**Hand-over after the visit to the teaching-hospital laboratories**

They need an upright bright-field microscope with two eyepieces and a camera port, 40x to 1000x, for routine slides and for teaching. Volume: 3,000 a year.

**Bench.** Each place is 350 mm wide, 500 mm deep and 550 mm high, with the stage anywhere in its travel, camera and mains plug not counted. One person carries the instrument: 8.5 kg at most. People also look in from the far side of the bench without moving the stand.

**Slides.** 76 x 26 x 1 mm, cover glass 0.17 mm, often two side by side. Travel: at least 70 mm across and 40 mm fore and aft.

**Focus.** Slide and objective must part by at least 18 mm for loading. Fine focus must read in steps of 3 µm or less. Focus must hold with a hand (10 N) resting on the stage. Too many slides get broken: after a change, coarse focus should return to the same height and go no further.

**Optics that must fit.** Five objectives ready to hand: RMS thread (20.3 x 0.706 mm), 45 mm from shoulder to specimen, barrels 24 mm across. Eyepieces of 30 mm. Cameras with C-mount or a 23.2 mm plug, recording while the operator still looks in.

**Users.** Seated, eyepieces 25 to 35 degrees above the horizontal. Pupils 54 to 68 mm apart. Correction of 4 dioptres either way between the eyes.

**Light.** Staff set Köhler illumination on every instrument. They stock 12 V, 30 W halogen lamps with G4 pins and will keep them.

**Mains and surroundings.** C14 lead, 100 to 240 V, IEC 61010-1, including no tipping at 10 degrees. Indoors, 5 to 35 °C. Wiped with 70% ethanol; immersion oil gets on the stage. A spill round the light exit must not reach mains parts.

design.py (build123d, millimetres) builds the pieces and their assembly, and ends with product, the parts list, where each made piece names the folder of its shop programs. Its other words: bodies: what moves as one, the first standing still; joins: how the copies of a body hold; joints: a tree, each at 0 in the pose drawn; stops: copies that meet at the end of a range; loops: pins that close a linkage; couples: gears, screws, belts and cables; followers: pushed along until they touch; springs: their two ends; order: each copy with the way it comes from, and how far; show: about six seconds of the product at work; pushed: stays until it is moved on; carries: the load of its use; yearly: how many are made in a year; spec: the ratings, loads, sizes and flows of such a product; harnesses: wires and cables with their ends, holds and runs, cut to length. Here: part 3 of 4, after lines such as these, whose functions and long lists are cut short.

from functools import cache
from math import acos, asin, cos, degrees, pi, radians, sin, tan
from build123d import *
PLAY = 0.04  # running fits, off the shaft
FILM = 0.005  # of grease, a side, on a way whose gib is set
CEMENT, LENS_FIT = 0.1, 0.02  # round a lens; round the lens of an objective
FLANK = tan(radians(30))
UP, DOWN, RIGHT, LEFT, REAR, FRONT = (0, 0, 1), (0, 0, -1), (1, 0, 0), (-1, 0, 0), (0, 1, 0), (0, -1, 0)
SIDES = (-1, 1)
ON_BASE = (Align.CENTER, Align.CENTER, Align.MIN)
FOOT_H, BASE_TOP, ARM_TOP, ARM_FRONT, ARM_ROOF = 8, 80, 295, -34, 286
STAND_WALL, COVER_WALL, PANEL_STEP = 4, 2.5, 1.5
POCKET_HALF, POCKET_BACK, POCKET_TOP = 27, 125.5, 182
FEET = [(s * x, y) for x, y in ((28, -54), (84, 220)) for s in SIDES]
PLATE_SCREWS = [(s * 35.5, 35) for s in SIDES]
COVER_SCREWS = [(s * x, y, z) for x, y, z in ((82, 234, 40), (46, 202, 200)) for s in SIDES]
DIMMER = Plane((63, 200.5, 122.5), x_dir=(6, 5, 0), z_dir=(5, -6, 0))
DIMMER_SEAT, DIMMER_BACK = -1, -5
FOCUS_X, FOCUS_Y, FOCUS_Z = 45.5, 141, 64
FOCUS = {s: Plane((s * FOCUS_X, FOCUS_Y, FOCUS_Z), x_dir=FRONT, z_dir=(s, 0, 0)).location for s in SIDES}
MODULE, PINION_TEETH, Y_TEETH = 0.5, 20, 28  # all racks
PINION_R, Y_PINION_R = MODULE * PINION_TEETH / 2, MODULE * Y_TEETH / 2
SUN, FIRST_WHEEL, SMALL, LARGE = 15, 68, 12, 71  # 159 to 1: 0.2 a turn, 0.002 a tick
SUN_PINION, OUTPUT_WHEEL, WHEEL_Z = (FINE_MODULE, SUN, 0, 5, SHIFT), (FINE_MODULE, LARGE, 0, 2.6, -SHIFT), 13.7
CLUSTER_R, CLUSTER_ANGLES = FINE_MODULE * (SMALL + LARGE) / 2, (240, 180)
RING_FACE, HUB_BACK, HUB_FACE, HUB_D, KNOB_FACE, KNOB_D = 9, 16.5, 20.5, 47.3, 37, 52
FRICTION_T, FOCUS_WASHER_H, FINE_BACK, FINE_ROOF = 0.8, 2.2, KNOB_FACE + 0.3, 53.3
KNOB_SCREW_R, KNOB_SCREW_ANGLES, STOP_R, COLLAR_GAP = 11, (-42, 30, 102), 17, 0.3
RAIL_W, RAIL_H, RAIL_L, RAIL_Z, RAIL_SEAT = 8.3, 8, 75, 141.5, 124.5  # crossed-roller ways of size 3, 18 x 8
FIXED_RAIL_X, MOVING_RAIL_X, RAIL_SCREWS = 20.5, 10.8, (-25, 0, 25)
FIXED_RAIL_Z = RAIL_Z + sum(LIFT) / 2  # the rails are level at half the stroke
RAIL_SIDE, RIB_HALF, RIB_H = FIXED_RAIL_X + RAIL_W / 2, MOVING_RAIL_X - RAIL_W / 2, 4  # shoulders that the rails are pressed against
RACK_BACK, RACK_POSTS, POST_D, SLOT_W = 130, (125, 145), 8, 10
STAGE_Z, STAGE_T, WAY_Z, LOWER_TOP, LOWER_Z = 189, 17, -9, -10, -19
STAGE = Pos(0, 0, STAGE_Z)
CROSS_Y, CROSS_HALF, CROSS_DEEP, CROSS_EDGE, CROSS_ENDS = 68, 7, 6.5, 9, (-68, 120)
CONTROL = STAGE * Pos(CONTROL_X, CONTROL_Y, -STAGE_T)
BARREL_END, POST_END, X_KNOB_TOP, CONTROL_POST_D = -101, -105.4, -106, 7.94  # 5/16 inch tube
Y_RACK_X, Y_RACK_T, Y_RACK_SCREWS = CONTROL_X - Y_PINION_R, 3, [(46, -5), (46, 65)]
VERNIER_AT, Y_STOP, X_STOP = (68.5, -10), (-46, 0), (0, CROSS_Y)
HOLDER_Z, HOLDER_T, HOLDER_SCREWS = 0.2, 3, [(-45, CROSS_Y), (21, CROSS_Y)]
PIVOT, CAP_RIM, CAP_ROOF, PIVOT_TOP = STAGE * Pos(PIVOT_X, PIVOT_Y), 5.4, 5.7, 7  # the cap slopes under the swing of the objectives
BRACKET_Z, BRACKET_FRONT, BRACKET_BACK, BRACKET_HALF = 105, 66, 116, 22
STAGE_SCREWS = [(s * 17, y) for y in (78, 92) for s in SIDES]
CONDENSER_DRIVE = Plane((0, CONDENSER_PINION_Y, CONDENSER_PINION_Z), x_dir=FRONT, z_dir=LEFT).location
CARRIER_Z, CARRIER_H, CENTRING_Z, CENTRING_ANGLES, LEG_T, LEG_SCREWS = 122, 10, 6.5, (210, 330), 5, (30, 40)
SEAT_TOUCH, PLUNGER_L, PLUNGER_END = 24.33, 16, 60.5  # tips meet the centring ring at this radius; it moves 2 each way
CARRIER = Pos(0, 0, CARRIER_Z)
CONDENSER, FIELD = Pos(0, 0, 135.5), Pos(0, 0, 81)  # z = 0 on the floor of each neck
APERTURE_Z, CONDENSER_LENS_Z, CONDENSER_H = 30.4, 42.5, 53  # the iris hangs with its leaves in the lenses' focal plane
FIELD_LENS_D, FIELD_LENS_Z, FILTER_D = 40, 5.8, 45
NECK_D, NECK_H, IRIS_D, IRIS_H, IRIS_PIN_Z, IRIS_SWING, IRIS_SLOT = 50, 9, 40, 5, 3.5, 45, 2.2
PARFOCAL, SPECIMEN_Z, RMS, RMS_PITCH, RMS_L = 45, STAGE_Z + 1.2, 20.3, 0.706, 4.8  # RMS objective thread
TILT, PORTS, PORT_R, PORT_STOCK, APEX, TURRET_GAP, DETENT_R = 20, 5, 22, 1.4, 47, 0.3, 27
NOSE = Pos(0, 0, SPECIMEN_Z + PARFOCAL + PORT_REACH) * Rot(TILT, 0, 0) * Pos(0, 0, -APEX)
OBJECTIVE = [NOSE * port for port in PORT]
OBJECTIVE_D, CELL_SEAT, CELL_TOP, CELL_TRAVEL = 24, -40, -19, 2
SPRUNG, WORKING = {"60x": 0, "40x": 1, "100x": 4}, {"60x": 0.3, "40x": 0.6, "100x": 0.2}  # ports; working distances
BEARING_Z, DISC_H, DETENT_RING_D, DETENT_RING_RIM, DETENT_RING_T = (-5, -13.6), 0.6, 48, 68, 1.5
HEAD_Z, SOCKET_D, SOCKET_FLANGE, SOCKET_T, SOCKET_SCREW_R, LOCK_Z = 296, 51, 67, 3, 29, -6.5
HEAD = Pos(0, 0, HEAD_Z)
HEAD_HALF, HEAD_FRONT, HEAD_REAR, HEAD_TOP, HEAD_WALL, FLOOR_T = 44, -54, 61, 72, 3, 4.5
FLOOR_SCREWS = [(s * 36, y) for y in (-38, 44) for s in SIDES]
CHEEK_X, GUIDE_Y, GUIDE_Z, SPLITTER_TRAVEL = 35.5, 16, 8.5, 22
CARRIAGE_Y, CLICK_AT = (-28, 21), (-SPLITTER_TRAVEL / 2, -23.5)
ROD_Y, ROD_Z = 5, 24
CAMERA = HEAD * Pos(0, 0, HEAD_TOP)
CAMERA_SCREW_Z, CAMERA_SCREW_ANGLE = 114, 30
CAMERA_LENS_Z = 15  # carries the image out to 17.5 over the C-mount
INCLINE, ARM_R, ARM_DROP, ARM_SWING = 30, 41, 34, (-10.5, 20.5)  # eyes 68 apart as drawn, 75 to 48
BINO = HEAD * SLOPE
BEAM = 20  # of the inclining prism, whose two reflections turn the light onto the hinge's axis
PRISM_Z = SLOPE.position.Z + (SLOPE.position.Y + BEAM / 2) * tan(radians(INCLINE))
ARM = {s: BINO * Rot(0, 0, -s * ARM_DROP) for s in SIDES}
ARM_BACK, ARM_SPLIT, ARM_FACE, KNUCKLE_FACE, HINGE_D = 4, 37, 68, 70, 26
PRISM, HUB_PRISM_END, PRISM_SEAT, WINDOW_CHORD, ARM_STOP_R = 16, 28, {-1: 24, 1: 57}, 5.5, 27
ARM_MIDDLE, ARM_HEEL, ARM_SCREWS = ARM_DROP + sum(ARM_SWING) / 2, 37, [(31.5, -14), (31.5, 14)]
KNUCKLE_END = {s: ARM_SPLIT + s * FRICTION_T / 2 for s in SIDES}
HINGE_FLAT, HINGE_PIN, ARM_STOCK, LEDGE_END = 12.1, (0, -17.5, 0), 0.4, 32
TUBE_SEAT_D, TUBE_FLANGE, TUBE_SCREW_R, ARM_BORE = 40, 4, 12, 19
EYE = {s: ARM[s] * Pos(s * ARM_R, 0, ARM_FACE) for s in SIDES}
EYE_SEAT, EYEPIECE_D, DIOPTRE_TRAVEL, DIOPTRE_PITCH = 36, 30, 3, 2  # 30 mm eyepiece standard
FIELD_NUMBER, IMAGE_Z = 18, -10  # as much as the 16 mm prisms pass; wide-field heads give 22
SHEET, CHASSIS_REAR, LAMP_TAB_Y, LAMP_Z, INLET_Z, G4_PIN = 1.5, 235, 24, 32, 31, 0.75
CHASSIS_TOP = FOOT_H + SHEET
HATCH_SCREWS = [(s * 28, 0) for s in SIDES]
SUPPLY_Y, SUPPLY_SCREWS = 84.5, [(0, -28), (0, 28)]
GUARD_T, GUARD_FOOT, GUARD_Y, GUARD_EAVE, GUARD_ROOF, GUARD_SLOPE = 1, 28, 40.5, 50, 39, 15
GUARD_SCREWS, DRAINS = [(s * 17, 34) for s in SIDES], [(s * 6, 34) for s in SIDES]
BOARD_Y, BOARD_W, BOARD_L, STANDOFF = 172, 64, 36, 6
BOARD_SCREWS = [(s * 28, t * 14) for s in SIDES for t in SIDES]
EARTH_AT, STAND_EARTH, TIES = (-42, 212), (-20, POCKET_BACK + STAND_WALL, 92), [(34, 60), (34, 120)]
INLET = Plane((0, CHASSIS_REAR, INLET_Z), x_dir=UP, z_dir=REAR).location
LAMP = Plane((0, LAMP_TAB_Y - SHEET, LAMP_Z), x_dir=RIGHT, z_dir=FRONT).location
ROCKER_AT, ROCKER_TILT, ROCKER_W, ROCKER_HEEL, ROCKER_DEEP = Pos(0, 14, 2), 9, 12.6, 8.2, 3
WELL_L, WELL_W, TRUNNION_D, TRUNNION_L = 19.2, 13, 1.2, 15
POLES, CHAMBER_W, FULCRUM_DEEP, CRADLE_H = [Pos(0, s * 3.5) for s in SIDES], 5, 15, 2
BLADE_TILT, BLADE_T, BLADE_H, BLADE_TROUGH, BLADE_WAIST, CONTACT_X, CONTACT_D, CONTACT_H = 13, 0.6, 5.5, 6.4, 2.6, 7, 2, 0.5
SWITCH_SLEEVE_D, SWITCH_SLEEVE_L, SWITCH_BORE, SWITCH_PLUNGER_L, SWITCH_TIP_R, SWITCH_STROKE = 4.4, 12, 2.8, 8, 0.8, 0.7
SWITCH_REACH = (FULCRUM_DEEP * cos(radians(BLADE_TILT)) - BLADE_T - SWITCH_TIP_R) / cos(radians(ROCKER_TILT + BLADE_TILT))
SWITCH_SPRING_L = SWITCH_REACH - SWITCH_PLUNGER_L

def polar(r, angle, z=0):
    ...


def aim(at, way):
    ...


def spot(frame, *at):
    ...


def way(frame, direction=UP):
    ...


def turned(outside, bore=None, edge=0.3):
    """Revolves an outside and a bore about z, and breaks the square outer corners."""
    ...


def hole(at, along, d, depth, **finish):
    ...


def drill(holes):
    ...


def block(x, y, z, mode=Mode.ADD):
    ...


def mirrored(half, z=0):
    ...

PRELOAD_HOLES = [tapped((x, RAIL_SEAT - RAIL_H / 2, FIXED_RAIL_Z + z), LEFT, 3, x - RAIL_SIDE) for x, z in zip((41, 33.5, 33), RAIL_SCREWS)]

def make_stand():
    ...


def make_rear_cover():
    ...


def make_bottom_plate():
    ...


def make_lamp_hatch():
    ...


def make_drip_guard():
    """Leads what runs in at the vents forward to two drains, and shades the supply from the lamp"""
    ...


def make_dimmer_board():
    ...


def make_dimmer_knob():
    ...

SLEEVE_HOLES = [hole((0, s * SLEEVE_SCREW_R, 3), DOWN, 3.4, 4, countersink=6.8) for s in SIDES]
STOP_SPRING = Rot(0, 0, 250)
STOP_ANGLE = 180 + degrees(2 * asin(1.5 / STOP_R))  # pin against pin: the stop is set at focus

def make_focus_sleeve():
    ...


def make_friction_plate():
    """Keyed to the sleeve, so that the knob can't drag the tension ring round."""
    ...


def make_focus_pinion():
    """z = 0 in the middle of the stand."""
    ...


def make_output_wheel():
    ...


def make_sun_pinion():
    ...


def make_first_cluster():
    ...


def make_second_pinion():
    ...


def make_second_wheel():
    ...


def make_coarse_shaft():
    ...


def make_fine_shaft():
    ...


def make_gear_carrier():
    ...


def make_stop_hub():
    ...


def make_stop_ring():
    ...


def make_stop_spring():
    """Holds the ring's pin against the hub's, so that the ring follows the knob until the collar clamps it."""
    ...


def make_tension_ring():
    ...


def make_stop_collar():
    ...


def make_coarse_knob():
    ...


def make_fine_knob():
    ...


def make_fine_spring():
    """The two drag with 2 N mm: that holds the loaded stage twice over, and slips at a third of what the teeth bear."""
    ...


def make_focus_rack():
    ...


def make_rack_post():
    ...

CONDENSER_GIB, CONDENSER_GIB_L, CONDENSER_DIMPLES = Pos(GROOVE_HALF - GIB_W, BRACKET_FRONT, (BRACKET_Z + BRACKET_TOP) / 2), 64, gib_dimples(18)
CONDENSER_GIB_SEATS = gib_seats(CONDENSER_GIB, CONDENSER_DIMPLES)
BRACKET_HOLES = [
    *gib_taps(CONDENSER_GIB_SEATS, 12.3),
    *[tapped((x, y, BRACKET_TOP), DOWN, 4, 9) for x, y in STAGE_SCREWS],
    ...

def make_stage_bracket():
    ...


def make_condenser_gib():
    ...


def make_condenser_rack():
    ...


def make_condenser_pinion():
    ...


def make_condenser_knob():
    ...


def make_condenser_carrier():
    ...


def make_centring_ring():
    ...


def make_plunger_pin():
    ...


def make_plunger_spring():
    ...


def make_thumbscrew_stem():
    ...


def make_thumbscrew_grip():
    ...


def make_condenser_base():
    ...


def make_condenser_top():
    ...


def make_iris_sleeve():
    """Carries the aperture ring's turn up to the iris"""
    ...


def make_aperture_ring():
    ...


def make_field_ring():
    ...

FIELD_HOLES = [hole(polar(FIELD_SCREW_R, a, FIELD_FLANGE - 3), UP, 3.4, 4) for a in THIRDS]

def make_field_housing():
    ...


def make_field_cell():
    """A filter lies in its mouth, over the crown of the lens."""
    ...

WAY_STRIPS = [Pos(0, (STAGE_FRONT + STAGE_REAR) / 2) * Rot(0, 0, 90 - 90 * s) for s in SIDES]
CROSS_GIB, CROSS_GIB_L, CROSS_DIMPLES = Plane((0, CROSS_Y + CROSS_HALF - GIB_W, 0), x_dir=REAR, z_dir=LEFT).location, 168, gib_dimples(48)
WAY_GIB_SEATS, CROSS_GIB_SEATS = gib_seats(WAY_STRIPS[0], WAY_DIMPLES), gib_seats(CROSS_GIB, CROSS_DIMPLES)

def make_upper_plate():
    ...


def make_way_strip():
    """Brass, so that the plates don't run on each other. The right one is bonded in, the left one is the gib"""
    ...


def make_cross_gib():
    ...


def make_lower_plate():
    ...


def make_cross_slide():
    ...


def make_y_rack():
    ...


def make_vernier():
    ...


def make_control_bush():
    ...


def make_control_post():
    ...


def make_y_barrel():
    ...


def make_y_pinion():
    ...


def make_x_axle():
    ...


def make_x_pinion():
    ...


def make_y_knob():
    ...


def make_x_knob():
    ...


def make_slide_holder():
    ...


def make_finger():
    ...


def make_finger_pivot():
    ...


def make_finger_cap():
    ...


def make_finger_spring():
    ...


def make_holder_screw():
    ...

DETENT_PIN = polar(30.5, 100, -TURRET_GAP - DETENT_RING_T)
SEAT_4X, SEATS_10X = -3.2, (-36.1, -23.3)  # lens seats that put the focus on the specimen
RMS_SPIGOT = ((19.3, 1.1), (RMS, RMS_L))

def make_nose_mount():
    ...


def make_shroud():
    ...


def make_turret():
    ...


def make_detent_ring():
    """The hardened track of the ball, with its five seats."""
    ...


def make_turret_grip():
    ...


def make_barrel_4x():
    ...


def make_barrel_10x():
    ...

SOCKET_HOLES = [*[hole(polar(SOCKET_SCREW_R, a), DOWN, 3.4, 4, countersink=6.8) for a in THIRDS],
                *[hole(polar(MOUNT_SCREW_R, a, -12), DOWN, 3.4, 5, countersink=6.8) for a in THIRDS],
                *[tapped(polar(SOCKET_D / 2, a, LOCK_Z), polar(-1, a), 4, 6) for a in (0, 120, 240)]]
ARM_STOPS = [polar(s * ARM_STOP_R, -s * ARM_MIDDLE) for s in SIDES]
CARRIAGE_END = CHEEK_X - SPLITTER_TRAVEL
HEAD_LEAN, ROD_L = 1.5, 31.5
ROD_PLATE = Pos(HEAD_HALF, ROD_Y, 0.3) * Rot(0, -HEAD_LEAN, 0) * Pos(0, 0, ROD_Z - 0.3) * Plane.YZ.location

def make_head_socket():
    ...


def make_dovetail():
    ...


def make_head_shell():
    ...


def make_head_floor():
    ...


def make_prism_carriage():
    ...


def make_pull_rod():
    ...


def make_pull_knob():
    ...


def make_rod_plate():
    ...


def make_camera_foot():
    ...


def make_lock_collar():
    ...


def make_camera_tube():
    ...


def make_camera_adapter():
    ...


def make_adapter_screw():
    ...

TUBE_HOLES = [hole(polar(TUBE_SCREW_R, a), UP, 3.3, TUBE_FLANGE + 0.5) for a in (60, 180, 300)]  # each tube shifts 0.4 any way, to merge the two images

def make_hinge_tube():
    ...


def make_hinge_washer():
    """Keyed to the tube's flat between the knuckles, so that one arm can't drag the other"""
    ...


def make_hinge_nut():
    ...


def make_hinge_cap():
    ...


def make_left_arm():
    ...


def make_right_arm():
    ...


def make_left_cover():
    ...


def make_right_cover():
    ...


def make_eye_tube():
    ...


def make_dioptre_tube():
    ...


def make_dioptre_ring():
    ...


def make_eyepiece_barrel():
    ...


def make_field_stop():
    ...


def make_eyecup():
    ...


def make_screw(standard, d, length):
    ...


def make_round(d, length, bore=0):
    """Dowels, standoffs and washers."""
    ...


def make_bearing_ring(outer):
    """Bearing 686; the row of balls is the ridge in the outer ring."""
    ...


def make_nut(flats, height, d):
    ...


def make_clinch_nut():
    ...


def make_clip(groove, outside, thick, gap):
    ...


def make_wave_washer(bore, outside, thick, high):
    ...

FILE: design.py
def make_lens(d, edge, crown):
    """Flat side on z = 0; cemented groups are drawn as one glass"""
    with BuildPart() as lens:
        with BuildSketch(Plane.XZ):
            with BuildLine():
                Polyline((0, edge + crown), (0, 0), (d / 2 - 0.2, 0), (d / 2, 0.2), (d / 2, edge))
                TangentArc((0, edge + crown), (d / 2, edge), tangent=(1, 0))
            make_face()
        revolve(axis=Axis.Z)
    return lens.part


def make_objective():
    """The barrel of a sprung objective, sold centred and parfocal; its spring and inner lenses stay undrawn."""
    with BuildPart() as barrel:
        turned((-42, (21, OBJECTIVE_D, -40.5), (OBJECTIVE_D, 0), *RMS_SPIGOT), (-42, (12, CELL_SEAT), (16, CELL_TOP + CELL_TRAVEL), (10, RMS_L)))
    return barrel.part


def make_nose(distance):
    tip = distance - PARFOCAL
    with BuildPart() as nose:
        turned((tip, (4, 11.8, -42.2), (11.8, CELL_SEAT), (16 - LENS_FIT, CELL_TOP)), (tip, (3, -42), (8, CELL_TOP)))
    return nose.part


def make_disc_spring():
    """At its fitted height; the inner edge is on top."""
    with BuildPart() as disc:
        with BuildSketch(Plane.XZ):
            Polygon((6.25, -DISC_H / 2), (6.25, 0.35 - DISC_H / 2), (3.1, DISC_H / 2), (3.1, DISC_H / 2 - 0.35), align=None)
        revolve(axis=Axis.Z)
    return disc.part


def make_prism(plane, width, *corners):
    with BuildPart() as prism:
        with BuildSketch(plane):
            Polygon(*corners, align=None)
        extrude(amount=width / 2, both=True)
    return prism.part


def make_rail(moving):
    """One rail of a crossed-roller way; the row of rollers is the ridge on the moving one."""
    with BuildPart() as rail:
        Box(RAIL_W, RAIL_H, RAIL_L)
        with Locations(Pos((FIXED_RAIL_X - MOVING_RAIL_X) / 2, 0.25) if moving else Pos((MOVING_RAIL_X - FIXED_RAIL_X) / 2, -0.25)):
            Box(3 if moving else 3 + FILM, 3 if moving else 3 + FILM, RAIL_L, rotation=(0, 0, 45), mode=Mode.ADD if moving else Mode.SUBTRACT)
        for z in RAIL_SCREWS:
            drill([hole((0, RAIL_H / 2, z), FRONT, d, depth) for d, depth in ([(3.3, 8), (6, 3.1)] if moving else [(4, 8)])])
    return rail.part


SHOULDER_D = 6  # shoulder diameter, h8
SHOULDER_L = 16  # shoulder length, +0.25 / 0
SHOULDER_M = 5  # thread, major diameter
SHOULDER_PITCH = 0.8  # thread pitch
SHOULDER_B = 9.5  # thread length below the shoulder, neck included
SHOULDER_NECK = 3.86  # neck diameter between thread and shoulder
SHOULDER_NECKW = 2.4  # neck length, without thread
SHOULDER_RELIEF = 2  # grinding relief under the head, where the shoulder doesn't guide
SHOULDER_HEAD = 10  # head diameter
SHOULDER_K = 4.5  # head height
SHOULDER_HEX = 3  # hexagon socket, across flats
SHOULDER_SOCKET = 2.4  # socket depth


def make_shoulder_screw():
    down = (Align.CENTER, Align.CENTER, Align.MAX)
    with BuildPart() as screw:
        with Locations((0, 0, SHOULDER_L + SHOULDER_K)):
            Cylinder(SHOULDER_HEAD / 2, SHOULDER_K, align=down)
        chamfer(screw.edges().group_by(Axis.Z)[-1], 0.04 * SHOULDER_HEAD)
        with BuildSketch(Plane.XY.offset(SHOULDER_L + SHOULDER_K)):
            RegularPolygon(SHOULDER_HEX / 2, 6, major_radius=False)
        extrude(amount=-SHOULDER_SOCKET, mode=Mode.SUBTRACT)
        with Locations((0, 0, SHOULDER_L)):
            Cylinder(0.47 * SHOULDER_D, SHOULDER_RELIEF, align=down)
        with Locations((0, 0, SHOULDER_L - SHOULDER_RELIEF)):
            Cylinder(SHOULDER_D / 2, SHOULDER_L - SHOULDER_RELIEF, align=down)  # the ground shoulder
        chamfer(screw.edges().group_by(Axis.Z)[0], 0.03 * SHOULDER_D)
        Cylinder(SHOULDER_NECK / 2, SHOULDER_NECKW, align=down)
        with Locations((0, 0, -SHOULDER_NECKW)):
            Cylinder(SHOULDER_M / 2, SHOULDER_B - SHOULDER_NECKW, align=down)  # the thread, at its major diameter
        chamfer(screw.edges().group_by(Axis.Z)[0], 0.6 * SHOULDER_PITCH)
    return screw.part


def make_ball_plunger():
    with BuildPart() as body:
        turned((-9, (4, 0)), (-9, (0, -6.3), (2.6, -0.15), (2.46, 0)), 0)
        block((-2, 2), (-0.3, 0.3), (-9, -8.3), Mode.SUBTRACT)
    return body.part


def make_detent_ball():
    with BuildPart() as ball:
        with Locations((0, 0, -0.45)):
            Sphere(1.25)
    return ball.part


def make_iris_body():
    with BuildPart() as body:
        turned((0, (IRIS_D - PLAY, 2), (32.4, IRIS_H)), (0, (30, 1.5), (24, 1.8), (30, IRIS_H)), 0)
    return body.part


def make_iris_rotor():
    with BuildPart() as rotor:
        turned((2.05, (IRIS_D - 0.4, IRIS_H - 0.1)), (2.05, (32.5, IRIS_H - 0.1)), 0)
        drill([hole((0, IRIS_D / 2, IRIS_PIN_Z), FRONT, 2, 5)])
    return rotor.part


FOOT_D = 15  # diameter at the product
FOOT_D2 = 12.5  # diameter at the floor
FOOT_HOLE = 3.3  # hole for the screw
FOOT_SINK = 6.8  # recess for the screw's head
FOOT_SEAT = 2.2  # from the product to the face under the screw's head
FOOT_WASHER = 8.4  # washer's outside diameter


def make_foot():
    with BuildPart() as foot:
        with Locations((0, 0, -FOOT_H / 2)):
            Cone(FOOT_D2 / 2, FOOT_D / 2, FOOT_H)
        fillet(foot.edges().group_by(Axis.Z)[0], 0.08 * FOOT_H + 0.3)
        with Locations((0, 0, -FOOT_H / 2)):
            Cylinder(FOOT_HOLE / 2, FOOT_H, mode=Mode.SUBTRACT)
        with Locations((0, 0, -(FOOT_H + FOOT_SEAT) / 2)):
            Cylinder(FOOT_SINK / 2, FOOT_H - FOOT_SEAT, mode=Mode.SUBTRACT)
        with Locations((0, 0, 0.5 - FOOT_SEAT)):
            Cylinder(FOOT_WASHER / 2, 1, mode=Mode.SUBTRACT)  # the washer, moulded in
    return foot.part


def make_foot_washer():
    with BuildPart() as washer:
        with Locations((0, 0, 0.5 - FOOT_SEAT)):
            Cylinder(FOOT_WASHER / 2, 1)
            Cylinder(FOOT_HOLE / 2, 1, mode=Mode.SUBTRACT)
    return washer.part


def make_supply():
    with BuildPart() as supply:
        block((-29, 29), (-42.5, 28), (0, 33))
        block((-25, 25), (28, 42.5), (0, 16))  # terminals earth, N, L, minus, plus
        with Locations((0, -7, 33)):
            with GridLocations(8, 8, 6, 7):
                Cylinder(2.5, 2, mode=Mode.SUBTRACT)
        drill([hole((x, y, 0), UP, 3, 3.5) for x, y in SUPPLY_SCREWS])
    return supply.part


def pole_chamber():
    """The room round one blade, less its cradle, fixed contact and rest; z = 0 on the cradle's knife edge"""
    with BuildPart() as room:
        with Locations((0, 0, -CRADLE_H)):
            Box(WELL_L, CHAMBER_W, FULCRUM_DEEP + CRADLE_H, align=ON_BASE)
            with GridLocations(0, CHAMBER_W, 1, 2):  # ears that keep the blade on the edge
                Box(0.8, CHAMBER_W - BLADE_WAIST - 0.2, CRADLE_H + 2 * BLADE_T, align=ON_BASE, mode=Mode.SUBTRACT)
        with BuildSketch(Plane.XZ):
            Polygon((-0.4, -CRADLE_H), (0.4, -CRADLE_H), (0.4, -0.4), (0, 0), (-0.4, -0.4), align=None)
        extrude(amount=CHAMBER_W / 2, both=True, mode=Mode.SUBTRACT)
        with Locations(*[Rot(0, s * BLADE_TILT, 0) * Pos(s * CONTACT_X, 0, BLADE_H - BLADE_T - rivet) * FLIP for s, rivet in zip(SIDES, (CONTACT_H, 0))]):
            Cylinder(CONTACT_D / 2, BLADE_H + CRADLE_H, align=ON_BASE, mode=Mode.SUBTRACT)
    return room.part


def make_inlet():
    ledge = ROCKER_HEEL * sin(radians(ROCKER_TILT)) + ROCKER_DEEP * cos(radians(ROCKER_TILT))  # stops the rocker both ways
    with BuildPart() as inlet:
        block((-15.5, 15.5), (-25.75, 25.75), (0, 3))
        block((-13.55, 13.55), (-23.55, 23.55), (-24, 0))
        with BuildSketch(Plane.XY.offset(3)):
            Polygon((-12.3, -21.8), (12.3, -21.8), (12.3, -10.2), (7.3, -5.2), (-7.3, -5.2), (-12.3, -10.2), align=None)
        extrude(amount=-16.5, mode=Mode.SUBTRACT)
        with Locations((-7, -15.5, -14), (7, -15.5, -14), (0, -11.5, -14)):
            Box(2, 4, 15.5, align=ON_BASE)
        with Locations(*[(5, y, -28) for y in (-12, 4, 16)]):
            Box(0.8, 4.8, 8)
        with Locations(ROCKER_AT):
            Box(WELL_L, WELL_W, 2 * ledge, mode=Mode.SUBTRACT)
            Cylinder(TRUNNION_D / 2 + 0.05, TRUNNION_L + 0.4, rotation=(90, 0, 0), mode=Mode.SUBTRACT)
        add([ROCKER_AT * pole * Pos(0, 0, -FULCRUM_DEEP) * pole_chamber() for pole in POLES], mode=Mode.SUBTRACT)
        block((-12, 12), (-3.7, 4.3), (2.5, 3), Mode.SUBTRACT)  # fuse drawer
        with BuildSketch(Plane.XZ):
            add(mirrored([(13.25, -SHEET - 7), (14.5, -SHEET - 0.1)]))  # snaps
        extrude(amount=4, both=True)
    return inlet.part


def make_rocker():
    with BuildPart() as rocker:
        with BuildSketch(Plane.XZ):
            Polygon((-ROCKER_HEEL, -ROCKER_DEEP), (ROCKER_HEEL, -ROCKER_DEEP), (8.8, 3.2), (0, 1.8), (-8.8, 3.2), align=None)
        extrude(amount=ROCKER_W / 2, both=True)
        Cylinder(TRUNNION_D / 2, TRUNNION_L, rotation=(90, 0, 0))
        with Locations(*[pole * FLIP for pole in POLES]):  # a sleeve for each spring and plunger
            Cylinder(SWITCH_SLEEVE_D / 2, SWITCH_SLEEVE_L, align=ON_BASE)
            Cylinder(SWITCH_BORE / 2, SWITCH_SLEEVE_L, align=ON_BASE, mode=Mode.SUBTRACT)
    return rocker.part


def make_switch_plunger():
    with BuildPart() as plunger:
        turned((0, (2 * SWITCH_TIP_R, SWITCH_BORE - 0.1, 1.5), (SWITCH_BORE - 0.1, SWITCH_PLUNGER_L)), edge=0)
        Sphere(SWITCH_TIP_R)
    return plunger.part


def make_switch_spring():
    """0.3 wire, 7 active coils, 8 long when free"""
    with BuildPart() as spring:
        turned((0, (2.6, SWITCH_SPRING_L)), (0, (2, SWITCH_SPRING_L)), 0)
    return spring.part


def make_contact_blade():
    """The plunger tips it from the floor of its trough; the sleeve meets the trough's wall if the contact sticks"""
    wall, wing = (BLADE_TROUGH + BLADE_T) / 2, BLADE_H - BLADE_T / 2
    half = [(wall, BLADE_T / 2), (wall, wing), (CONTACT_X + CONTACT_D / 2 + 0.2, wing)]
    with BuildPart() as blade:
        with BuildSketch(Plane.XZ):
            with BuildLine():
                FilletPolyline(*[(-x, z) for x, z in half[::-1]], *half, radius=1.5 * BLADE_T)
            trace(line_width=BLADE_T)
        extrude(amount=CHAMBER_W / 2 - 0.5, both=True)
        with GridLocations(0, CHAMBER_W, 1, 2):  # notches for the cradle's ears
            Box(1.2, CHAMBER_W - BLADE_WAIST, BLADE_T, align=ON_BASE, mode=Mode.SUBTRACT)
        with Locations((-CONTACT_X, 0, BLADE_H - BLADE_T - CONTACT_H)):
            Cylinder(CONTACT_D / 2, CONTACT_H, align=ON_BASE)
    return blade.part


def make_lamp_socket():
    with BuildPart() as socket:
        with BuildSketch():
            SlotOverall(22, 9)
        extrude(amount=3)
        Cylinder(5, 8.5, align=ON_BASE)
        drill([hole((s * x, 0, z), DOWN, d, 7) for s in SIDES for x, z, d in ((8, 3, 2.8), (2, 8.5, G4_PIN))])  # its spring contacts grip the pins
    return socket.part


def make_lamp():
    with BuildPart() as lamp:
        turned((8.5, (7, 14), (7, 9, 16), (9, 27), (9, 2, 31)))
        with Locations((-2, 0, 2), (2, 0, 2)):
            Cylinder(G4_PIN / 2, 7, align=ON_BASE)
    return lamp.part


def make_potentiometer():
    with BuildPart() as body:
        turned((-8.5, (16.5, 0), (7, 7)), (-8.5, (0, -1.5), (6.1, 7)))
        block((-7, 7), (-12.5, 0), (-3.3, -1.9))
        with Locations(*[(x, -12, -3.55) for x in (-5, 0, 5)]):
            Box(2.2, 11, 0.5)
    return body.part


def make_potentiometer_shaft():
    with BuildPart() as shaft:
        turned((-1.4, (6, 20)))
        block((-4, 4), (1.5, 4), (10, 20), Mode.SUBTRACT)
    return shaft.part


# ---------------------------------------------------------------- assembly

FLIP = Rot(180, 0, 0)
SHAFT = FOCUS[1] * Pos(0, 0, -FOCUS_X)
CLUSTER = [FOCUS[1] * Pos(polar(CLUSTER_R, a, HUB_FACE)) for a in CLUSTER_ANGLES]
CROSS = STAGE * Pos(0, CROSS_Y)
POT = DIMMER.offset(DIMMER_BACK).location
ROCKER = INLET * ROCKER_AT
ROCKER_OFF = ROCKER * Rot(0, -ROCKER_TILT, 0)
SWITCH_TIPS = [ROCKER_OFF * pole * Pos(0, 0, -SWITCH_REACH) for pole in POLES]
FULCRUMS = [ROCKER * pole * Pos(0, 0, -FULCRUM_DEEP) for pole in POLES]
DOVETAIL_TOUCH, SET_SCREW_TOUCH = 17.11, 17.47  # radii at which the screws' tips meet the cone
PLUNGER = CARRIER * aim((0, SEAT_TOUCH, CENTRING_Z), REAR)
IRISES = [CONDENSER * Pos(0, 0, APERTURE_Z) * FLIP, FIELD]
THUMBSCREWS = [*[CARRIER * aim(polar(r, a, CENTRING_Z), polar(1, a)) for r, a in (*[(SEAT_TOUCH, a) for a in CENTRING_ANGLES], (18.48, 0))],
               HEAD * aim((DOVETAIL_TOUCH, 0, LOCK_Z), RIGHT)]
TUBES = [EYE[s] * Rot(0, 0, 90 - 90 * s) for s in SIDES]
EYEPIECES = [EYE[s] * Pos(0, 0, EYE_SEAT) for s in SIDES]
PRISM_PLACES = [ARM[s] * Rot(0, 0, 90 - 90 * s) * Pos(0, 0, PRISM_SEAT[s] - PRISM) for s in SIDES]
INCLINING = [(-BEAM, 1.5 * BEAM * FLANK), (-1.5 * BEAM, 0), (BEAM / 2, 0)]
CAMERA_WEDGE = [(s * BEAM / 2, BEAM * FLANK) for s in (1, -1)]

if __name__ == "__main__":
    half = PRISM / 2
    assembly = Compound(children=[
        Pos() * make_stand(),  # Stand-1
        Pos() * make_rear_cover(),  # Rear cover-1
        *[aim((x, y + COVER_WALL, z), REAR) * make_screw("ISO7045", 3, 8) for x, y, z in COVER_SCREWS],  # Cover screw
        Pos() * make_bottom_plate(),  # Bottom plate-1
        *[Pos(x, y, FOOT_H) * make_foot() for x, y in FEET],  # Foot
        *[Pos(x, y, FOOT_H) * make_foot_washer() for x, y in FEET],  # Foot washer
        *[Pos(x, y, FOOT_H - FOOT_SEAT) * FLIP * make_screw("ISO7045", 3, 8) for x, y in FEET],  # Foot screw
        *[Pos(x, y, FOOT_H) * FLIP * make_screw("ISO7045", 3, 6) for x, y in PLATE_SCREWS],  # Plate screw
        Pos(0, 0, FOOT_H - SHEET) * make_lamp_hatch(),  # Lamp hatch-1
        *[Pos(x, y, FOOT_H - SHEET) * FLIP * make_screw("ISO7045", 3, 5) for x, y in HATCH_SCREWS],  # Hatch screw
        *[Pos(x, y, CHASSIS_TOP) * make_clinch_nut() for x, y in HATCH_SCREWS],  # Hatch nut
        LAMP * make_lamp_socket(),  # Lamp socket-1
        *[LAMP * Pos(s * 8, 0, 3) * make_screw("ISO7045", 2.5, 8) for s in SIDES],  # Lamp socket screw
        *[LAMP * Pos(s * 8, 0, -SHEET - 2) * make_nut(5, 2, 2.5) for s in SIDES],  # Lamp socket nut
        LAMP * make_lamp(),  # Halogen lamp-1
        Pos(0, SUPPLY_Y, CHASSIS_TOP) * make_supply(),  # Power supply-1
        *[Pos(x, SUPPLY_Y + y, FOOT_H) * FLIP * make_screw("ISO7045", 3, 4) for x, y in SUPPLY_SCREWS],  # Supply screw
        Pos() * make_drip_guard(),  # Drip guard-1
        *[Pos(x, y, CHASSIS_TOP + GUARD_T) * make_clinch_nut() for x, y in GUARD_SCREWS],  # Guard nut
        *[Pos(x, y, FOOT_H) * FLIP * make_screw("ISO7045", 3, 5) for x, y in GUARD_SCREWS],  # Guard screw
        *[Pos(x, BOARD_Y + y, FOOT_H) * make_round(4.2, STANDOFF, 3) for x, y in BOARD_SCREWS],  # Standoff
        Pos(0, BOARD_Y, FOOT_H + STANDOFF) * make_dimmer_board(),  # Dimmer board-1
        *[Pos(x, BOARD_Y + y, FOOT_H + STANDOFF + 1.6) * make_screw("ISO7045", 3, 6) for x, y in BOARD_SCREWS],  # Board screw
        INLET * make_inlet(),  # Mains inlet-1
        ROCKER_OFF * make_rocker(),  # Mains rocker-1
        *[place * make_switch_plunger() for place in SWITCH_TIPS],  # Switch plunger
        *[place * Pos(0, 0, SWITCH_PLUNGER_L) * make_switch_spring() for place in SWITCH_TIPS],  # Switch spring
        *[place * Rot(0, BLADE_TILT, 0) * make_contact_blade() for place in FULCRUMS],  # Contact blade
        Pos(*EARTH_AT, FOOT_H) * FLIP * make_screw("ISO7045", 4, 16),  # Earth stud-1
        *[Pos(*EARTH_AT, CHASSIS_TOP + z) * make_nut(7, 3.2, 4) for z in (0, 4.9, 9.8)],  # Earth nut
        *[place * make_round(8, 0.9, 4.3) for place in (*[Pos(*EARTH_AT, CHASSIS_TOP + z) for z in (4, 8.9)], aim(STAND_EARTH, REAR))],  # Earth washer
        aim(STAND_EARTH, REAR) * Pos(0, 0, 1.7) * make_screw("ISO7045", 4, 6),  # Earth screw-1
        POT * make_potentiometer(),  # Potentiometer-1
        POT * make_potentiometer_shaft(),  # Potentiometer shaft-1
        DIMMER.offset(DIMMER_SEAT).location * make_nut(10, 2, 7),  # Panel nut-1
        DIMMER.location * make_dimmer_knob(),  # Dimmer knob-1

        *[FOCUS[s] * make_focus_sleeve() for s in SIDES],  # Focus sleeve
        *[FOCUS[s] * Pos(h["at"]) * make_screw("ISO10642", 3, 8) for s in SIDES for h in SLEEVE_HOLES],  # Sleeve screw
        SHAFT * make_focus_pinion(),  # Focus pinion-1
        SHAFT * make_coarse_shaft(),  # Coarse shaft-1
        SHAFT * make_fine_shaft(),  # Fine shaft-1
        FOCUS[1] * make_tension_ring(),  # Tension ring-1
        FOCUS[1] * Pos(0, 0, RING_FACE) * make_friction_plate(),  # Friction plate-1
        FOCUS[1] * Pos(0, 0, RING_FACE + FRICTION_T) * make_wave_washer(39.2, 46.6, 0.5, FOCUS_WASHER_H),  # Focus wave washer-1
        FOCUS[1] * Pos(0, 0, WHEEL_Z) * make_output_wheel(),  # Output wheel-1
        FOCUS[1] * make_gear_carrier(),  # Gear carrier-1
        CLUSTER[0] * make_first_cluster(),  # First cluster-1
        CLUSTER[1] * Rot(0, 0, CLUSTER_ANGLES[1] + 180) * make_second_pinion(),  # Second pinion-1
        CLUSTER[1] * Rot(0, 0, CLUSTER_ANGLES[1] + 120 + 180 / LARGE) * make_second_wheel(),  # Second wheel-1
        FOCUS[1] * Pos(0, 0, HUB_FACE + 3.2) * make_sun_pinion(),  # Sun pinion-1
        FOCUS[-1] * Rot(0, 0, 98) * make_stop_collar(),  # Stop collar-1
        FOCUS[-1] * Pos(0, 0, RING_FACE) * make_stop_ring(),  # Stop ring-1
        FOCUS[-1] * Pos(0, 0, 11) * make_clip(15.2, 20, 1, 3.3),  # Circlip-1
        FOCUS[-1] * Pos(polar(STOP_R, STOP_ANGLE, RING_FACE)) * make_round(3, 6),  # Ring pin-1
        FOCUS[-1] * STOP_SPRING * make_stop_spring(),  # Stop spring-1
        FOCUS[-1] * make_stop_hub(),  # Stop hub-1
        FOCUS[-1] * Pos(polar(STOP_R, 180, HUB_FACE - 8)) * make_round(3, 8),  # Hub pin-1
        *[FOCUS[s] * make_coarse_knob() for s in SIDES],  # Coarse knob
        *[FOCUS[s] * Pos(polar(KNOB_SCREW_R, a, KNOB_FACE)) * make_screw("ISO7045", 2.5, 20) for s in SIDES for a in KNOB_SCREW_ANGLES],  # Knob screw
        *[FOCUS[s] * make_fine_knob() for s in SIDES],  # Fine knob
        *[FOCUS[s] * Pos(0, 0, KNOB_FACE) * make_fine_spring() for s in SIDES],  # Fine spring
        *[Pos(s * FIXED_RAIL_X, RAIL_SEAT - RAIL_H / 2, FIXED_RAIL_Z) * Rot(0, 90 - 90 * s, 0) * make_rail(False) for s in SIDES],  # Fixed rail
        *[Pos(s * MOVING_RAIL_X, BRACKET_BACK + RAIL_H / 2, RAIL_Z) * Rot(0, 90 - 90 * s, 0) * make_rail(True) for s in SIDES],  # Moving rail
        *[aim((s * FIXED_RAIL_X, POCKET_BACK + STAND_WALL, FIXED_RAIL_Z + z), REAR) * make_screw("ISO4762", 4, 12) for s in SIDES for z in RAIL_SCREWS],  # Fixed rail screw
        *[aim((s * MOVING_RAIL_X, BRACKET_BACK + RAIL_H - 3.1, RAIL_Z + z), REAR) * make_screw("ISO4762", 3, 10) for s in SIDES for z in RAIL_SCREWS],  # Moving rail screw
        *[aim((RAIL_SIDE + 6, *h["at"][1:]), RIGHT) * make_screw("ISO4026", 3, 6) for h in PRELOAD_HOLES],  # Preload screw
        Pos(0, FOCUS_Y - PINION_R, FOCUS_Z) * make_focus_rack(),  # Focus rack-1
        *[aim((0, BRACKET_BACK, z), REAR) * make_rack_post() for z in RACK_POSTS],  # Rack post
        *[aim((0, FOCUS_Y - PINION_R + MODULE, z), REAR) * make_screw("ISO4762", 3, 30) for z in RACK_POSTS],  # Rack screw

        Pos() * make_stage_bracket(),  # Stage bracket-1
        CARRIER * Pos(0, BRACKET_FRONT) * make_condenser_rack(),  # Condenser rack-1
        CONDENSER_GIB * make_condenser_gib(),  # Condenser gib-1
        *[seat * Pos(0, 0, 12) * make_screw("ISO4026", 3, 12) for seat in CONDENSER_GIB_SEATS],  # Condenser gib screw
        Pos(BRACKET_HOLES[-2]["at"]) * FLIP * make_screw("ISO7045", 4, 8),  # Condenser stop screw-1
        CONDENSER_DRIVE * make_condenser_pinion(),  # Condenser pinion-1
        CONDENSER_DRIVE * Pos(0, 0, 37) * make_condenser_knob(),  # Condenser knob-1
        *[end * Pos(0, 0, -0.6) * make_wave_washer(8.2, 14, 0.15, 0.6) for end in (CONDENSER_DRIVE * Pos(0, 0, -BRACKET_HALF), CONTROL * Pos(0, 0, BARREL_END))],  # Drag wave washer
        *[end * Pos(0, 0, -1.5) * make_clip(7, 14, 0.9, 5.8) for end in (CONDENSER_DRIVE * Pos(0, 0, -BRACKET_HALF), CONTROL * Pos(0, 0, BARREL_END))],  # E clip
        CARRIER * make_condenser_carrier(),  # Condenser carrier-1
        *[CARRIER * aim((0, BRACKET_FRONT - LEG_T - 1 + (z - 2.5) * tan(radians(1)), z), FRONT) * make_screw("ISO4762", 3, 10) for z in LEG_SCREWS],  # Carrier screw
        CARRIER * make_centring_ring(),  # Centring ring-1
        PLUNGER * make_plunger_pin(),  # Plunger pin-1
        PLUNGER * Pos(0, 0, PLUNGER_L) * make_plunger_spring(),  # Plunger spring-1
        CARRIER * aim((0, PLUNGER_END + 5, CENTRING_Z), REAR) * make_screw("ISO4026", 5, 5),  # Plunger screw-1

        *[place * make_thumbscrew_stem() for place in THUMBSCREWS],  # Thumbscrew stem
        *[place * make_thumbscrew_grip() for place in THUMBSCREWS],  # Thumbscrew grip
        CONDENSER * make_condenser_base(),  # Condenser base-1
        CONDENSER * make_aperture_ring(),  # Aperture ring-1
        CONDENSER * make_condenser_top(),  # Condenser top-1
        CONDENSER * Pos(0, 0, CONDENSER_LENS_Z) * FLIP * make_lens(30, 3, 9),  # Condenser lens-1
        CONDENSER * Pos(0, 0, CONDENSER_H) * FLIP * make_lens(12, 3.5, 5),  # Condenser front lens-1
        *[place * make_iris_body() for place in IRISES],  # Iris
        *[place * make_iris_rotor() for place in IRISES],  # Iris rotor
        *[place * aim((0, (PLAY - IRIS_D) / 2 - 3, 1), FRONT) * make_screw("ISO4026", 2, 3) for place in IRISES],  # Iris set screw
        CONDENSER * make_iris_sleeve(),  # Iris sleeve-1
        *[place * aim((0, NECK_D / 2 + 2.05, IRIS_PIN_Z), REAR) * make_screw("ISO4762", 2, 10) for place in (CONDENSER, FIELD)],  # Iris screw
        FIELD * make_field_housing(),  # Field housing-1
        *[FIELD * Pos(h["at"]) * FLIP * make_screw("ISO7045", 3, 8) for h in FIELD_HOLES],  # Field screw
        FIELD * make_field_ring(),  # Field ring-1
        FIELD * make_field_cell(),  # Field cell-1
        FIELD * Pos(0, 0, FIELD_LENS_Z) * make_lens(FIELD_LENS_D, 1.5, 3),  # Field lens-1
        FIELD * Pos(0, 0, -25.5) * make_lens(30, 3, 9),  # Collector lens-1

        STAGE * make_lower_plate(),  # Lower plate-1
        *[STAGE * Pos(x, y, LOWER_Z + 4) * make_screw("ISO4762", 4, 12) for x, y in STAGE_SCREWS],  # Stage screw
        STAGE * Pos(0, 0, LOWER_Z) * make_y_rack(),  # Y rack-1
        *[STAGE * Pos(x, y, LOWER_Z - Y_RACK_T) * FLIP * make_screw("ISO7045", 3, 8) for x, y in Y_RACK_SCREWS],  # Y rack screw
        STAGE * Pos(*VERNIER_AT, LOWER_Z) * make_vernier(),  # Vernier-1
        STAGE * Pos(*VERNIER_AT, LOWER_Z - Y_RACK_T) * FLIP * make_screw("ISO7045", 2.5, 8),  # Vernier screw-1
        STAGE * make_upper_plate(),  # Upper plate-1
        STAGE * Pos(*X_STOP, -CROSS_DEEP - 3.2) * make_round(3, 5),  # Stage stop pin-1
        STAGE * Pos(*Y_STOP, WAY_Z - 4.5) * FLIP * make_screw("ISO4026", 3, 8),  # Stage stop screw-1
        *[STAGE * place * make_way_strip() for place in WAY_STRIPS],  # Way strip
        STAGE * CROSS_GIB * make_cross_gib(),  # Cross gib-1
        *[STAGE * seat * Pos(0, 0, 6) * make_screw("ISO4026", 3, 6) for seat in WAY_GIB_SEATS],  # Way gib screw
        *[STAGE * seat * Pos(0, 0, 6) * make_screw("ISO4026", 3, 6) for seat in CROSS_GIB_SEATS],  # Cross gib screw
        CROSS * make_cross_slide(),  # Cross slide-1
        CONTROL * make_control_bush(),  # Control bush-1
        CONTROL * make_control_post(),  # Control post-1
        CONTROL * make_y_barrel(),  # Y barrel-1
        CONTROL * Pos(0, 0, -6) * make_y_pinion(),  # Y pinion-1
        CONTROL * Pos(0, 0, POST_END) * make_y_knob(),  # Y knob-1
        CONTROL * make_x_axle(),  # X axle-1
        CONTROL * Pos(0, 0, 10.6) * make_x_pinion(),  # X pinion-1
        CONTROL * Pos(0, 0, X_KNOB_TOP) * make_wave_washer(5.1, 8, 0.1, 0.6),  # X wave washer-1
        CONTROL * Pos(0, 0, X_KNOB_TOP) * FLIP * make_x_knob(),  # X knob-1
        STAGE * Pos(0, 0, HOLDER_Z) * make_slide_holder(),  # Slide holder-1
        *[STAGE * Pos(x, y, HOLDER_Z + HOLDER_T) * make_holder_screw() for x, y in HOLDER_SCREWS],  # Holder screw
        PIVOT * Pos(0, 0, HOLDER_Z) * make_finger(),  # Finger-1
        PIVOT * make_finger_pivot(),  # Finger pivot-1
        PIVOT * make_finger_spring(),  # Finger spring-1
        PIVOT * make_finger_cap(),  # Finger cap-1

        NOSE * make_nose_mount(),  # Nose mount-1
        NOSE * make_shroud(),  # Shroud-1
        NOSE * Pos(0, DETENT_R) * FLIP * make_ball_plunger(),  # Ball plunger-1
        NOSE * Pos(0, DETENT_R, 0.02) * FLIP * make_detent_ball(),  # Detent ball-1
        NOSE * make_turret(),  # Turret-1
        NOSE * make_detent_ring(),  # Detent ring-1
        NOSE * Pos(DETENT_PIN) * Pos(0, 0, -3.7) * make_round(3, 5),  # Detent ring pin-1
        NOSE * make_turret_grip(),  # Turret grip-1
        *[NOSE * Pos(0, 0, z - TURRET_GAP) * make_bearing_ring(False) for z in BEARING_Z],  # Bearing inner ring
        *[NOSE * Pos(0, 0, z - TURRET_GAP) * make_bearing_ring(True) for z in BEARING_Z],  # Bearing outer ring
        *[NOSE * Pos(0, 0, BEARING_Z[1] - TURRET_GAP - (k + 0.5) * DISC_H) * Rot(180 * k, 0, 0) * make_disc_spring() for k in range(4)],  # Turret spring
        NOSE * Pos(0, 0, -TURRET_GAP) * FLIP * make_shoulder_screw(),  # Turret screw-1
        OBJECTIVE[3] * make_barrel_4x(),  # Barrel 4x-1
        OBJECTIVE[3] * Pos(0, 0, SEAT_4X) * make_lens(12.5, 4, 1),  # Doublet 4x-1
        OBJECTIVE[2] * make_barrel_10x(),  # Barrel 10x-1
        OBJECTIVE[2] * Pos(0, 0, SEATS_10X[1]) * make_lens(12.5, 4, 1.5),  # Doublet 10x-1
        OBJECTIVE[2] * Pos(0, 0, SEATS_10X[0]) * make_lens(10, 4, 1),  # Doublet-1
        OBJECTIVE[0] * make_objective(),  # Objective 60x-1
        OBJECTIVE[0] * make_nose(WORKING["60x"]),  # Nose 60x-1
        OBJECTIVE[0] * Pos(0, 0, WORKING["60x"] - PARFOCAL) * make_lens(3, 1.5, 1),  # Front lens 60x-1
        OBJECTIVE[1] * make_objective(),  # Objective 40x-1
        OBJECTIVE[1] * make_nose(WORKING["40x"]),  # Nose 40x-1
        OBJECTIVE[1] * Pos(0, 0, WORKING["40x"] - PARFOCAL) * make_lens(3, 1.5, 1),  # Front lens 40x-1
        OBJECTIVE[4] * make_objective(),  # Objective 100x-1
        OBJECTIVE[4] * make_nose(WORKING["100x"]),  # Nose 100x-1
        OBJECTIVE[4] * Pos(0, 0, WORKING["100x"] - PARFOCAL) * make_lens(3, 1.5, 1),  # Front lens 100x-1

        HEAD * make_head_socket(),  # Head socket-1
        *[HEAD * Pos(h["at"]) * make_screw("ISO10642", 3, 10) for h in SOCKET_HOLES[:6]],  # Socket screw
        *[HEAD * aim(polar(SET_SCREW_TOUCH + 8, a, LOCK_Z), polar(1, a)) * make_screw("ISO4026", 4, 8) for a in (120, 240)],  # Dovetail set screw
        HEAD * make_dovetail(),  # Dovetail-1
        HEAD * Pos(0, 0, -8) * make_lens(25, 5, 1),  # Tube lens-1
        HEAD * make_head_floor(),  # Head floor-1
        *[HEAD * Pos(x, y) * FLIP * make_screw("ISO10642", 3, 8) for x, y in FLOOR_SCREWS],  # Floor screw
        *[HEAD * aim((-40, s * GUIDE_Y, GUIDE_Z), RIGHT) * make_round(4, 80) for s in SIDES],  # Guide rod
        HEAD * make_prism_carriage(),  # Prism carriage-1
        HEAD * Pos(*CLICK_AT, FLOOR_T + TURRET_GAP) * FLIP * make_ball_plunger(),  # Ball plunger-2
        HEAD * Pos(*CLICK_AT, FLOOR_T + TURRET_GAP + 0.02) * FLIP * make_detent_ball(),  # Detent ball-2
        HEAD * Pos(0, 0, PRISM_Z) * make_prism(Plane.YZ, BEAM, *INCLINING),  # Inclining prism-1
        HEAD * Pos(-SPLITTER_TRAVEL, 0, PRISM_Z) * make_prism(Plane.YZ, BEAM, *INCLINING, *CAMERA_WEDGE),  # Camera prism-1
        HEAD * make_head_shell(),  # Head shell-1
        HEAD * ROD_PLATE * make_rod_plate(),  # Rod plate-1
        HEAD * aim((CARRIAGE_END, ROD_Y, ROD_Z), RIGHT) * make_pull_rod(),  # Pull rod-1
        HEAD * aim((CARRIAGE_END + ROD_L, ROD_Y, ROD_Z), RIGHT) * make_pull_knob(),  # Pull knob-1
        CAMERA * make_camera_foot(),  # Camera foot-1
        CAMERA * Pos(0, 0, CAMERA_LENS_Z) * make_lens(22, 3, -0.3),  # Camera lens-1
        CAMERA * Pos(0, 0, 33) * make_lock_collar(),  # Lock collar-1
        CAMERA * make_camera_tube(),  # Camera tube-1
        CAMERA * Pos(0, 0, 108) * make_camera_adapter(),  # Camera adapter-1
        CAMERA * aim(polar(12.7, CAMERA_SCREW_ANGLE, CAMERA_SCREW_Z), polar(1, CAMERA_SCREW_ANGLE)) * make_adapter_screw(),  # Adapter screw-1

        BINO * make_hinge_tube(),  # Hinge tube-1
        BINO * Pos(0, 0, -HEAD_WALL - 4) * make_hinge_nut(),  # Hinge nut-1
        *[BINO * Pos(at) * Pos(0, 0, -HEAD_WALL) * make_round(3, 8) for at in ARM_STOPS],  # Arm stop pin
        BINO * Pos(HINGE_PIN) * Pos(0, 0, 0.2 - HEAD_WALL) * make_round(3, 6),  # Hinge pin-1
        BINO * Rot(0, 0, -ARM_MIDDLE) * Pos(0, 0, KNUCKLE_END[-1]) * make_hinge_washer(),  # Hinge washer-1
        ARM[-1] * make_left_arm(),  # Left arm-1
        ARM[1] * make_right_arm(),  # Right arm-1
        ARM[-1] * make_left_cover(),  # Left cover-1
        ARM[1] * make_right_cover(),  # Right cover-1
        *[ARM[s] * Pos(s * x, y, ARM_BACK - 1) * FLIP * make_screw("ISO7045", 2.5, 6) for s in SIDES for x, y in ARM_SCREWS],  # Arm screw
        PRISM_PLACES[0] * make_prism(Plane.XZ, PRISM, (-half, 0), (HUB_PRISM_END, 0), (HUB_PRISM_END, PRISM), (-half, PRISM)),  # Splitter prism-1
        PRISM_PLACES[1] * make_prism(Plane.XZ, PRISM, (-half, 0), (HUB_PRISM_END, 0), (HUB_PRISM_END, PRISM), (half, PRISM)),  # Hub prism-1
        *[place * make_prism(Plane.XZ, PRISM, (HUB_PRISM_END, 0), (ARM_R - half, 0), (ARM_R + half, PRISM), (HUB_PRISM_END, PRISM)) for place in PRISM_PLACES],  # Folding prism
        PRISM_PLACES[0] * Pos(ARM_R, 0, PRISM) * make_prism(Plane.XZ, PRISM, (-half, 0), (half, 0), (half, PRISM), (-half, PRISM)),  # Compensator-1
        BINO * Pos(0, 0, KNUCKLE_FACE) * make_wave_washer(26.4, 31.6, 0.5, 1.6),  # Hinge wave washer-1
        BINO * Pos(0, 0, KNUCKLE_FACE) * make_hinge_cap(),  # Hinge cap-1
        TUBES[1] * make_eye_tube(),  # Eye tube-1
        TUBES[0] * make_dioptre_tube(),  # Dioptre tube-1
        *[place * Pos(h["at"]) * Pos(0, 0, TUBE_FLANGE) * make_screw("ISO7045", 2.5, 8) for place in TUBES for h in TUBE_HOLES],  # Tube screw
        EYE[-1] * make_dioptre_ring(),  # Dioptre ring-1
        EYE[-1] * aim((0, -20.6, 8.5), FRONT) * make_screw("ISO4026", 3, 4),  # Dioptre stop screw-1
        *[place * make_eyepiece_barrel() for place in EYEPIECES],  # Eyepiece barrel
        *[place * make_eyecup() for place in EYEPIECES],  # Eyecup
        *[place * Pos(0, 0, IMAGE_Z - 1) * make_field_stop() for place in EYEPIECES],  # Field stop
        *[place * Pos(0, 0, 28) * FLIP * make_lens(22, 5, 3) for place in EYEPIECES],  # Eye lens
        *[place * Pos(0, 0, 17) * FLIP * make_lens(25, 5, 3) for place in EYEPIECES],  # Eyepiece lens
    ])


# ---------------------------------------------------------------- product

def thread(male, d, pitch, z0, z1, frame=Pos()):
    return {"male": male, "d": d, "pitch": pitch, "from": spot(frame, 0, 0, z0), "to": spot(frame, 0, 0, z1)}


def taps(holes):
    return [thread(False, h["tap"], h["pitch"], 0, h["tap_depth"], aim(h["at"], h["along"])) for h in holes if "tap" in h]


def made(material, finish, names):
    return {name: {"folder": name.lower().replace(" ", "_"), "material": material, "finish": finish} for name in names.split(", ")}


def bought(what, names, material=None, finish=None, **more):
    return {name: {"bought": what, **({"material": material, "finish": finish} if material else {}), **more} for name in names.split(", ")}


def copies(text):
    """'Pin, Nut-2, Foot*3' is Pin-1, Nut-2 and Foot-1 to Foot-3."""
    names = []
    for word in text.split(", "):
        name, _, count = word.partition("*")
        names += [word] if "-" in word else [f"{name}-{k + 1}" for k in range(int(count or 1))]
    return names


def joint(name, kind, on, moves, frame, axis=UP, at=(0, 0, 0), **more):
    return {"name": name, "type": kind, "on": on, "moves": moves, "at": spot(frame, at), "axis": way(frame, axis), **more}


def put(text, side=UP, travel=60, **more):
    return {"put": [text] if text[0] == "@" else copies(text), **(more or {"from": side, "travel": travel})}


def group(name, first, *steps):
    return {"group": name, "steps": [{"put": copies(first)}, *steps]}


def mesh(follows, drive, ratio, pair):
    return {"follows": follows, "drive": drive, "ratio": ratio, "between": copies(pair)}


def act(name, moves, span, grip, at, by, curve):
    return {"act": name, "joint": moves, "from": span[0], "to": span[1], "grip": copies(grip)[0], "at": at, "hold": "Stand-1", "by": by,
            "curve": curve if isinstance(curve, list) else [[v, curve] for v in span], "source": "worked"}


MALE, FEMALE = True, False
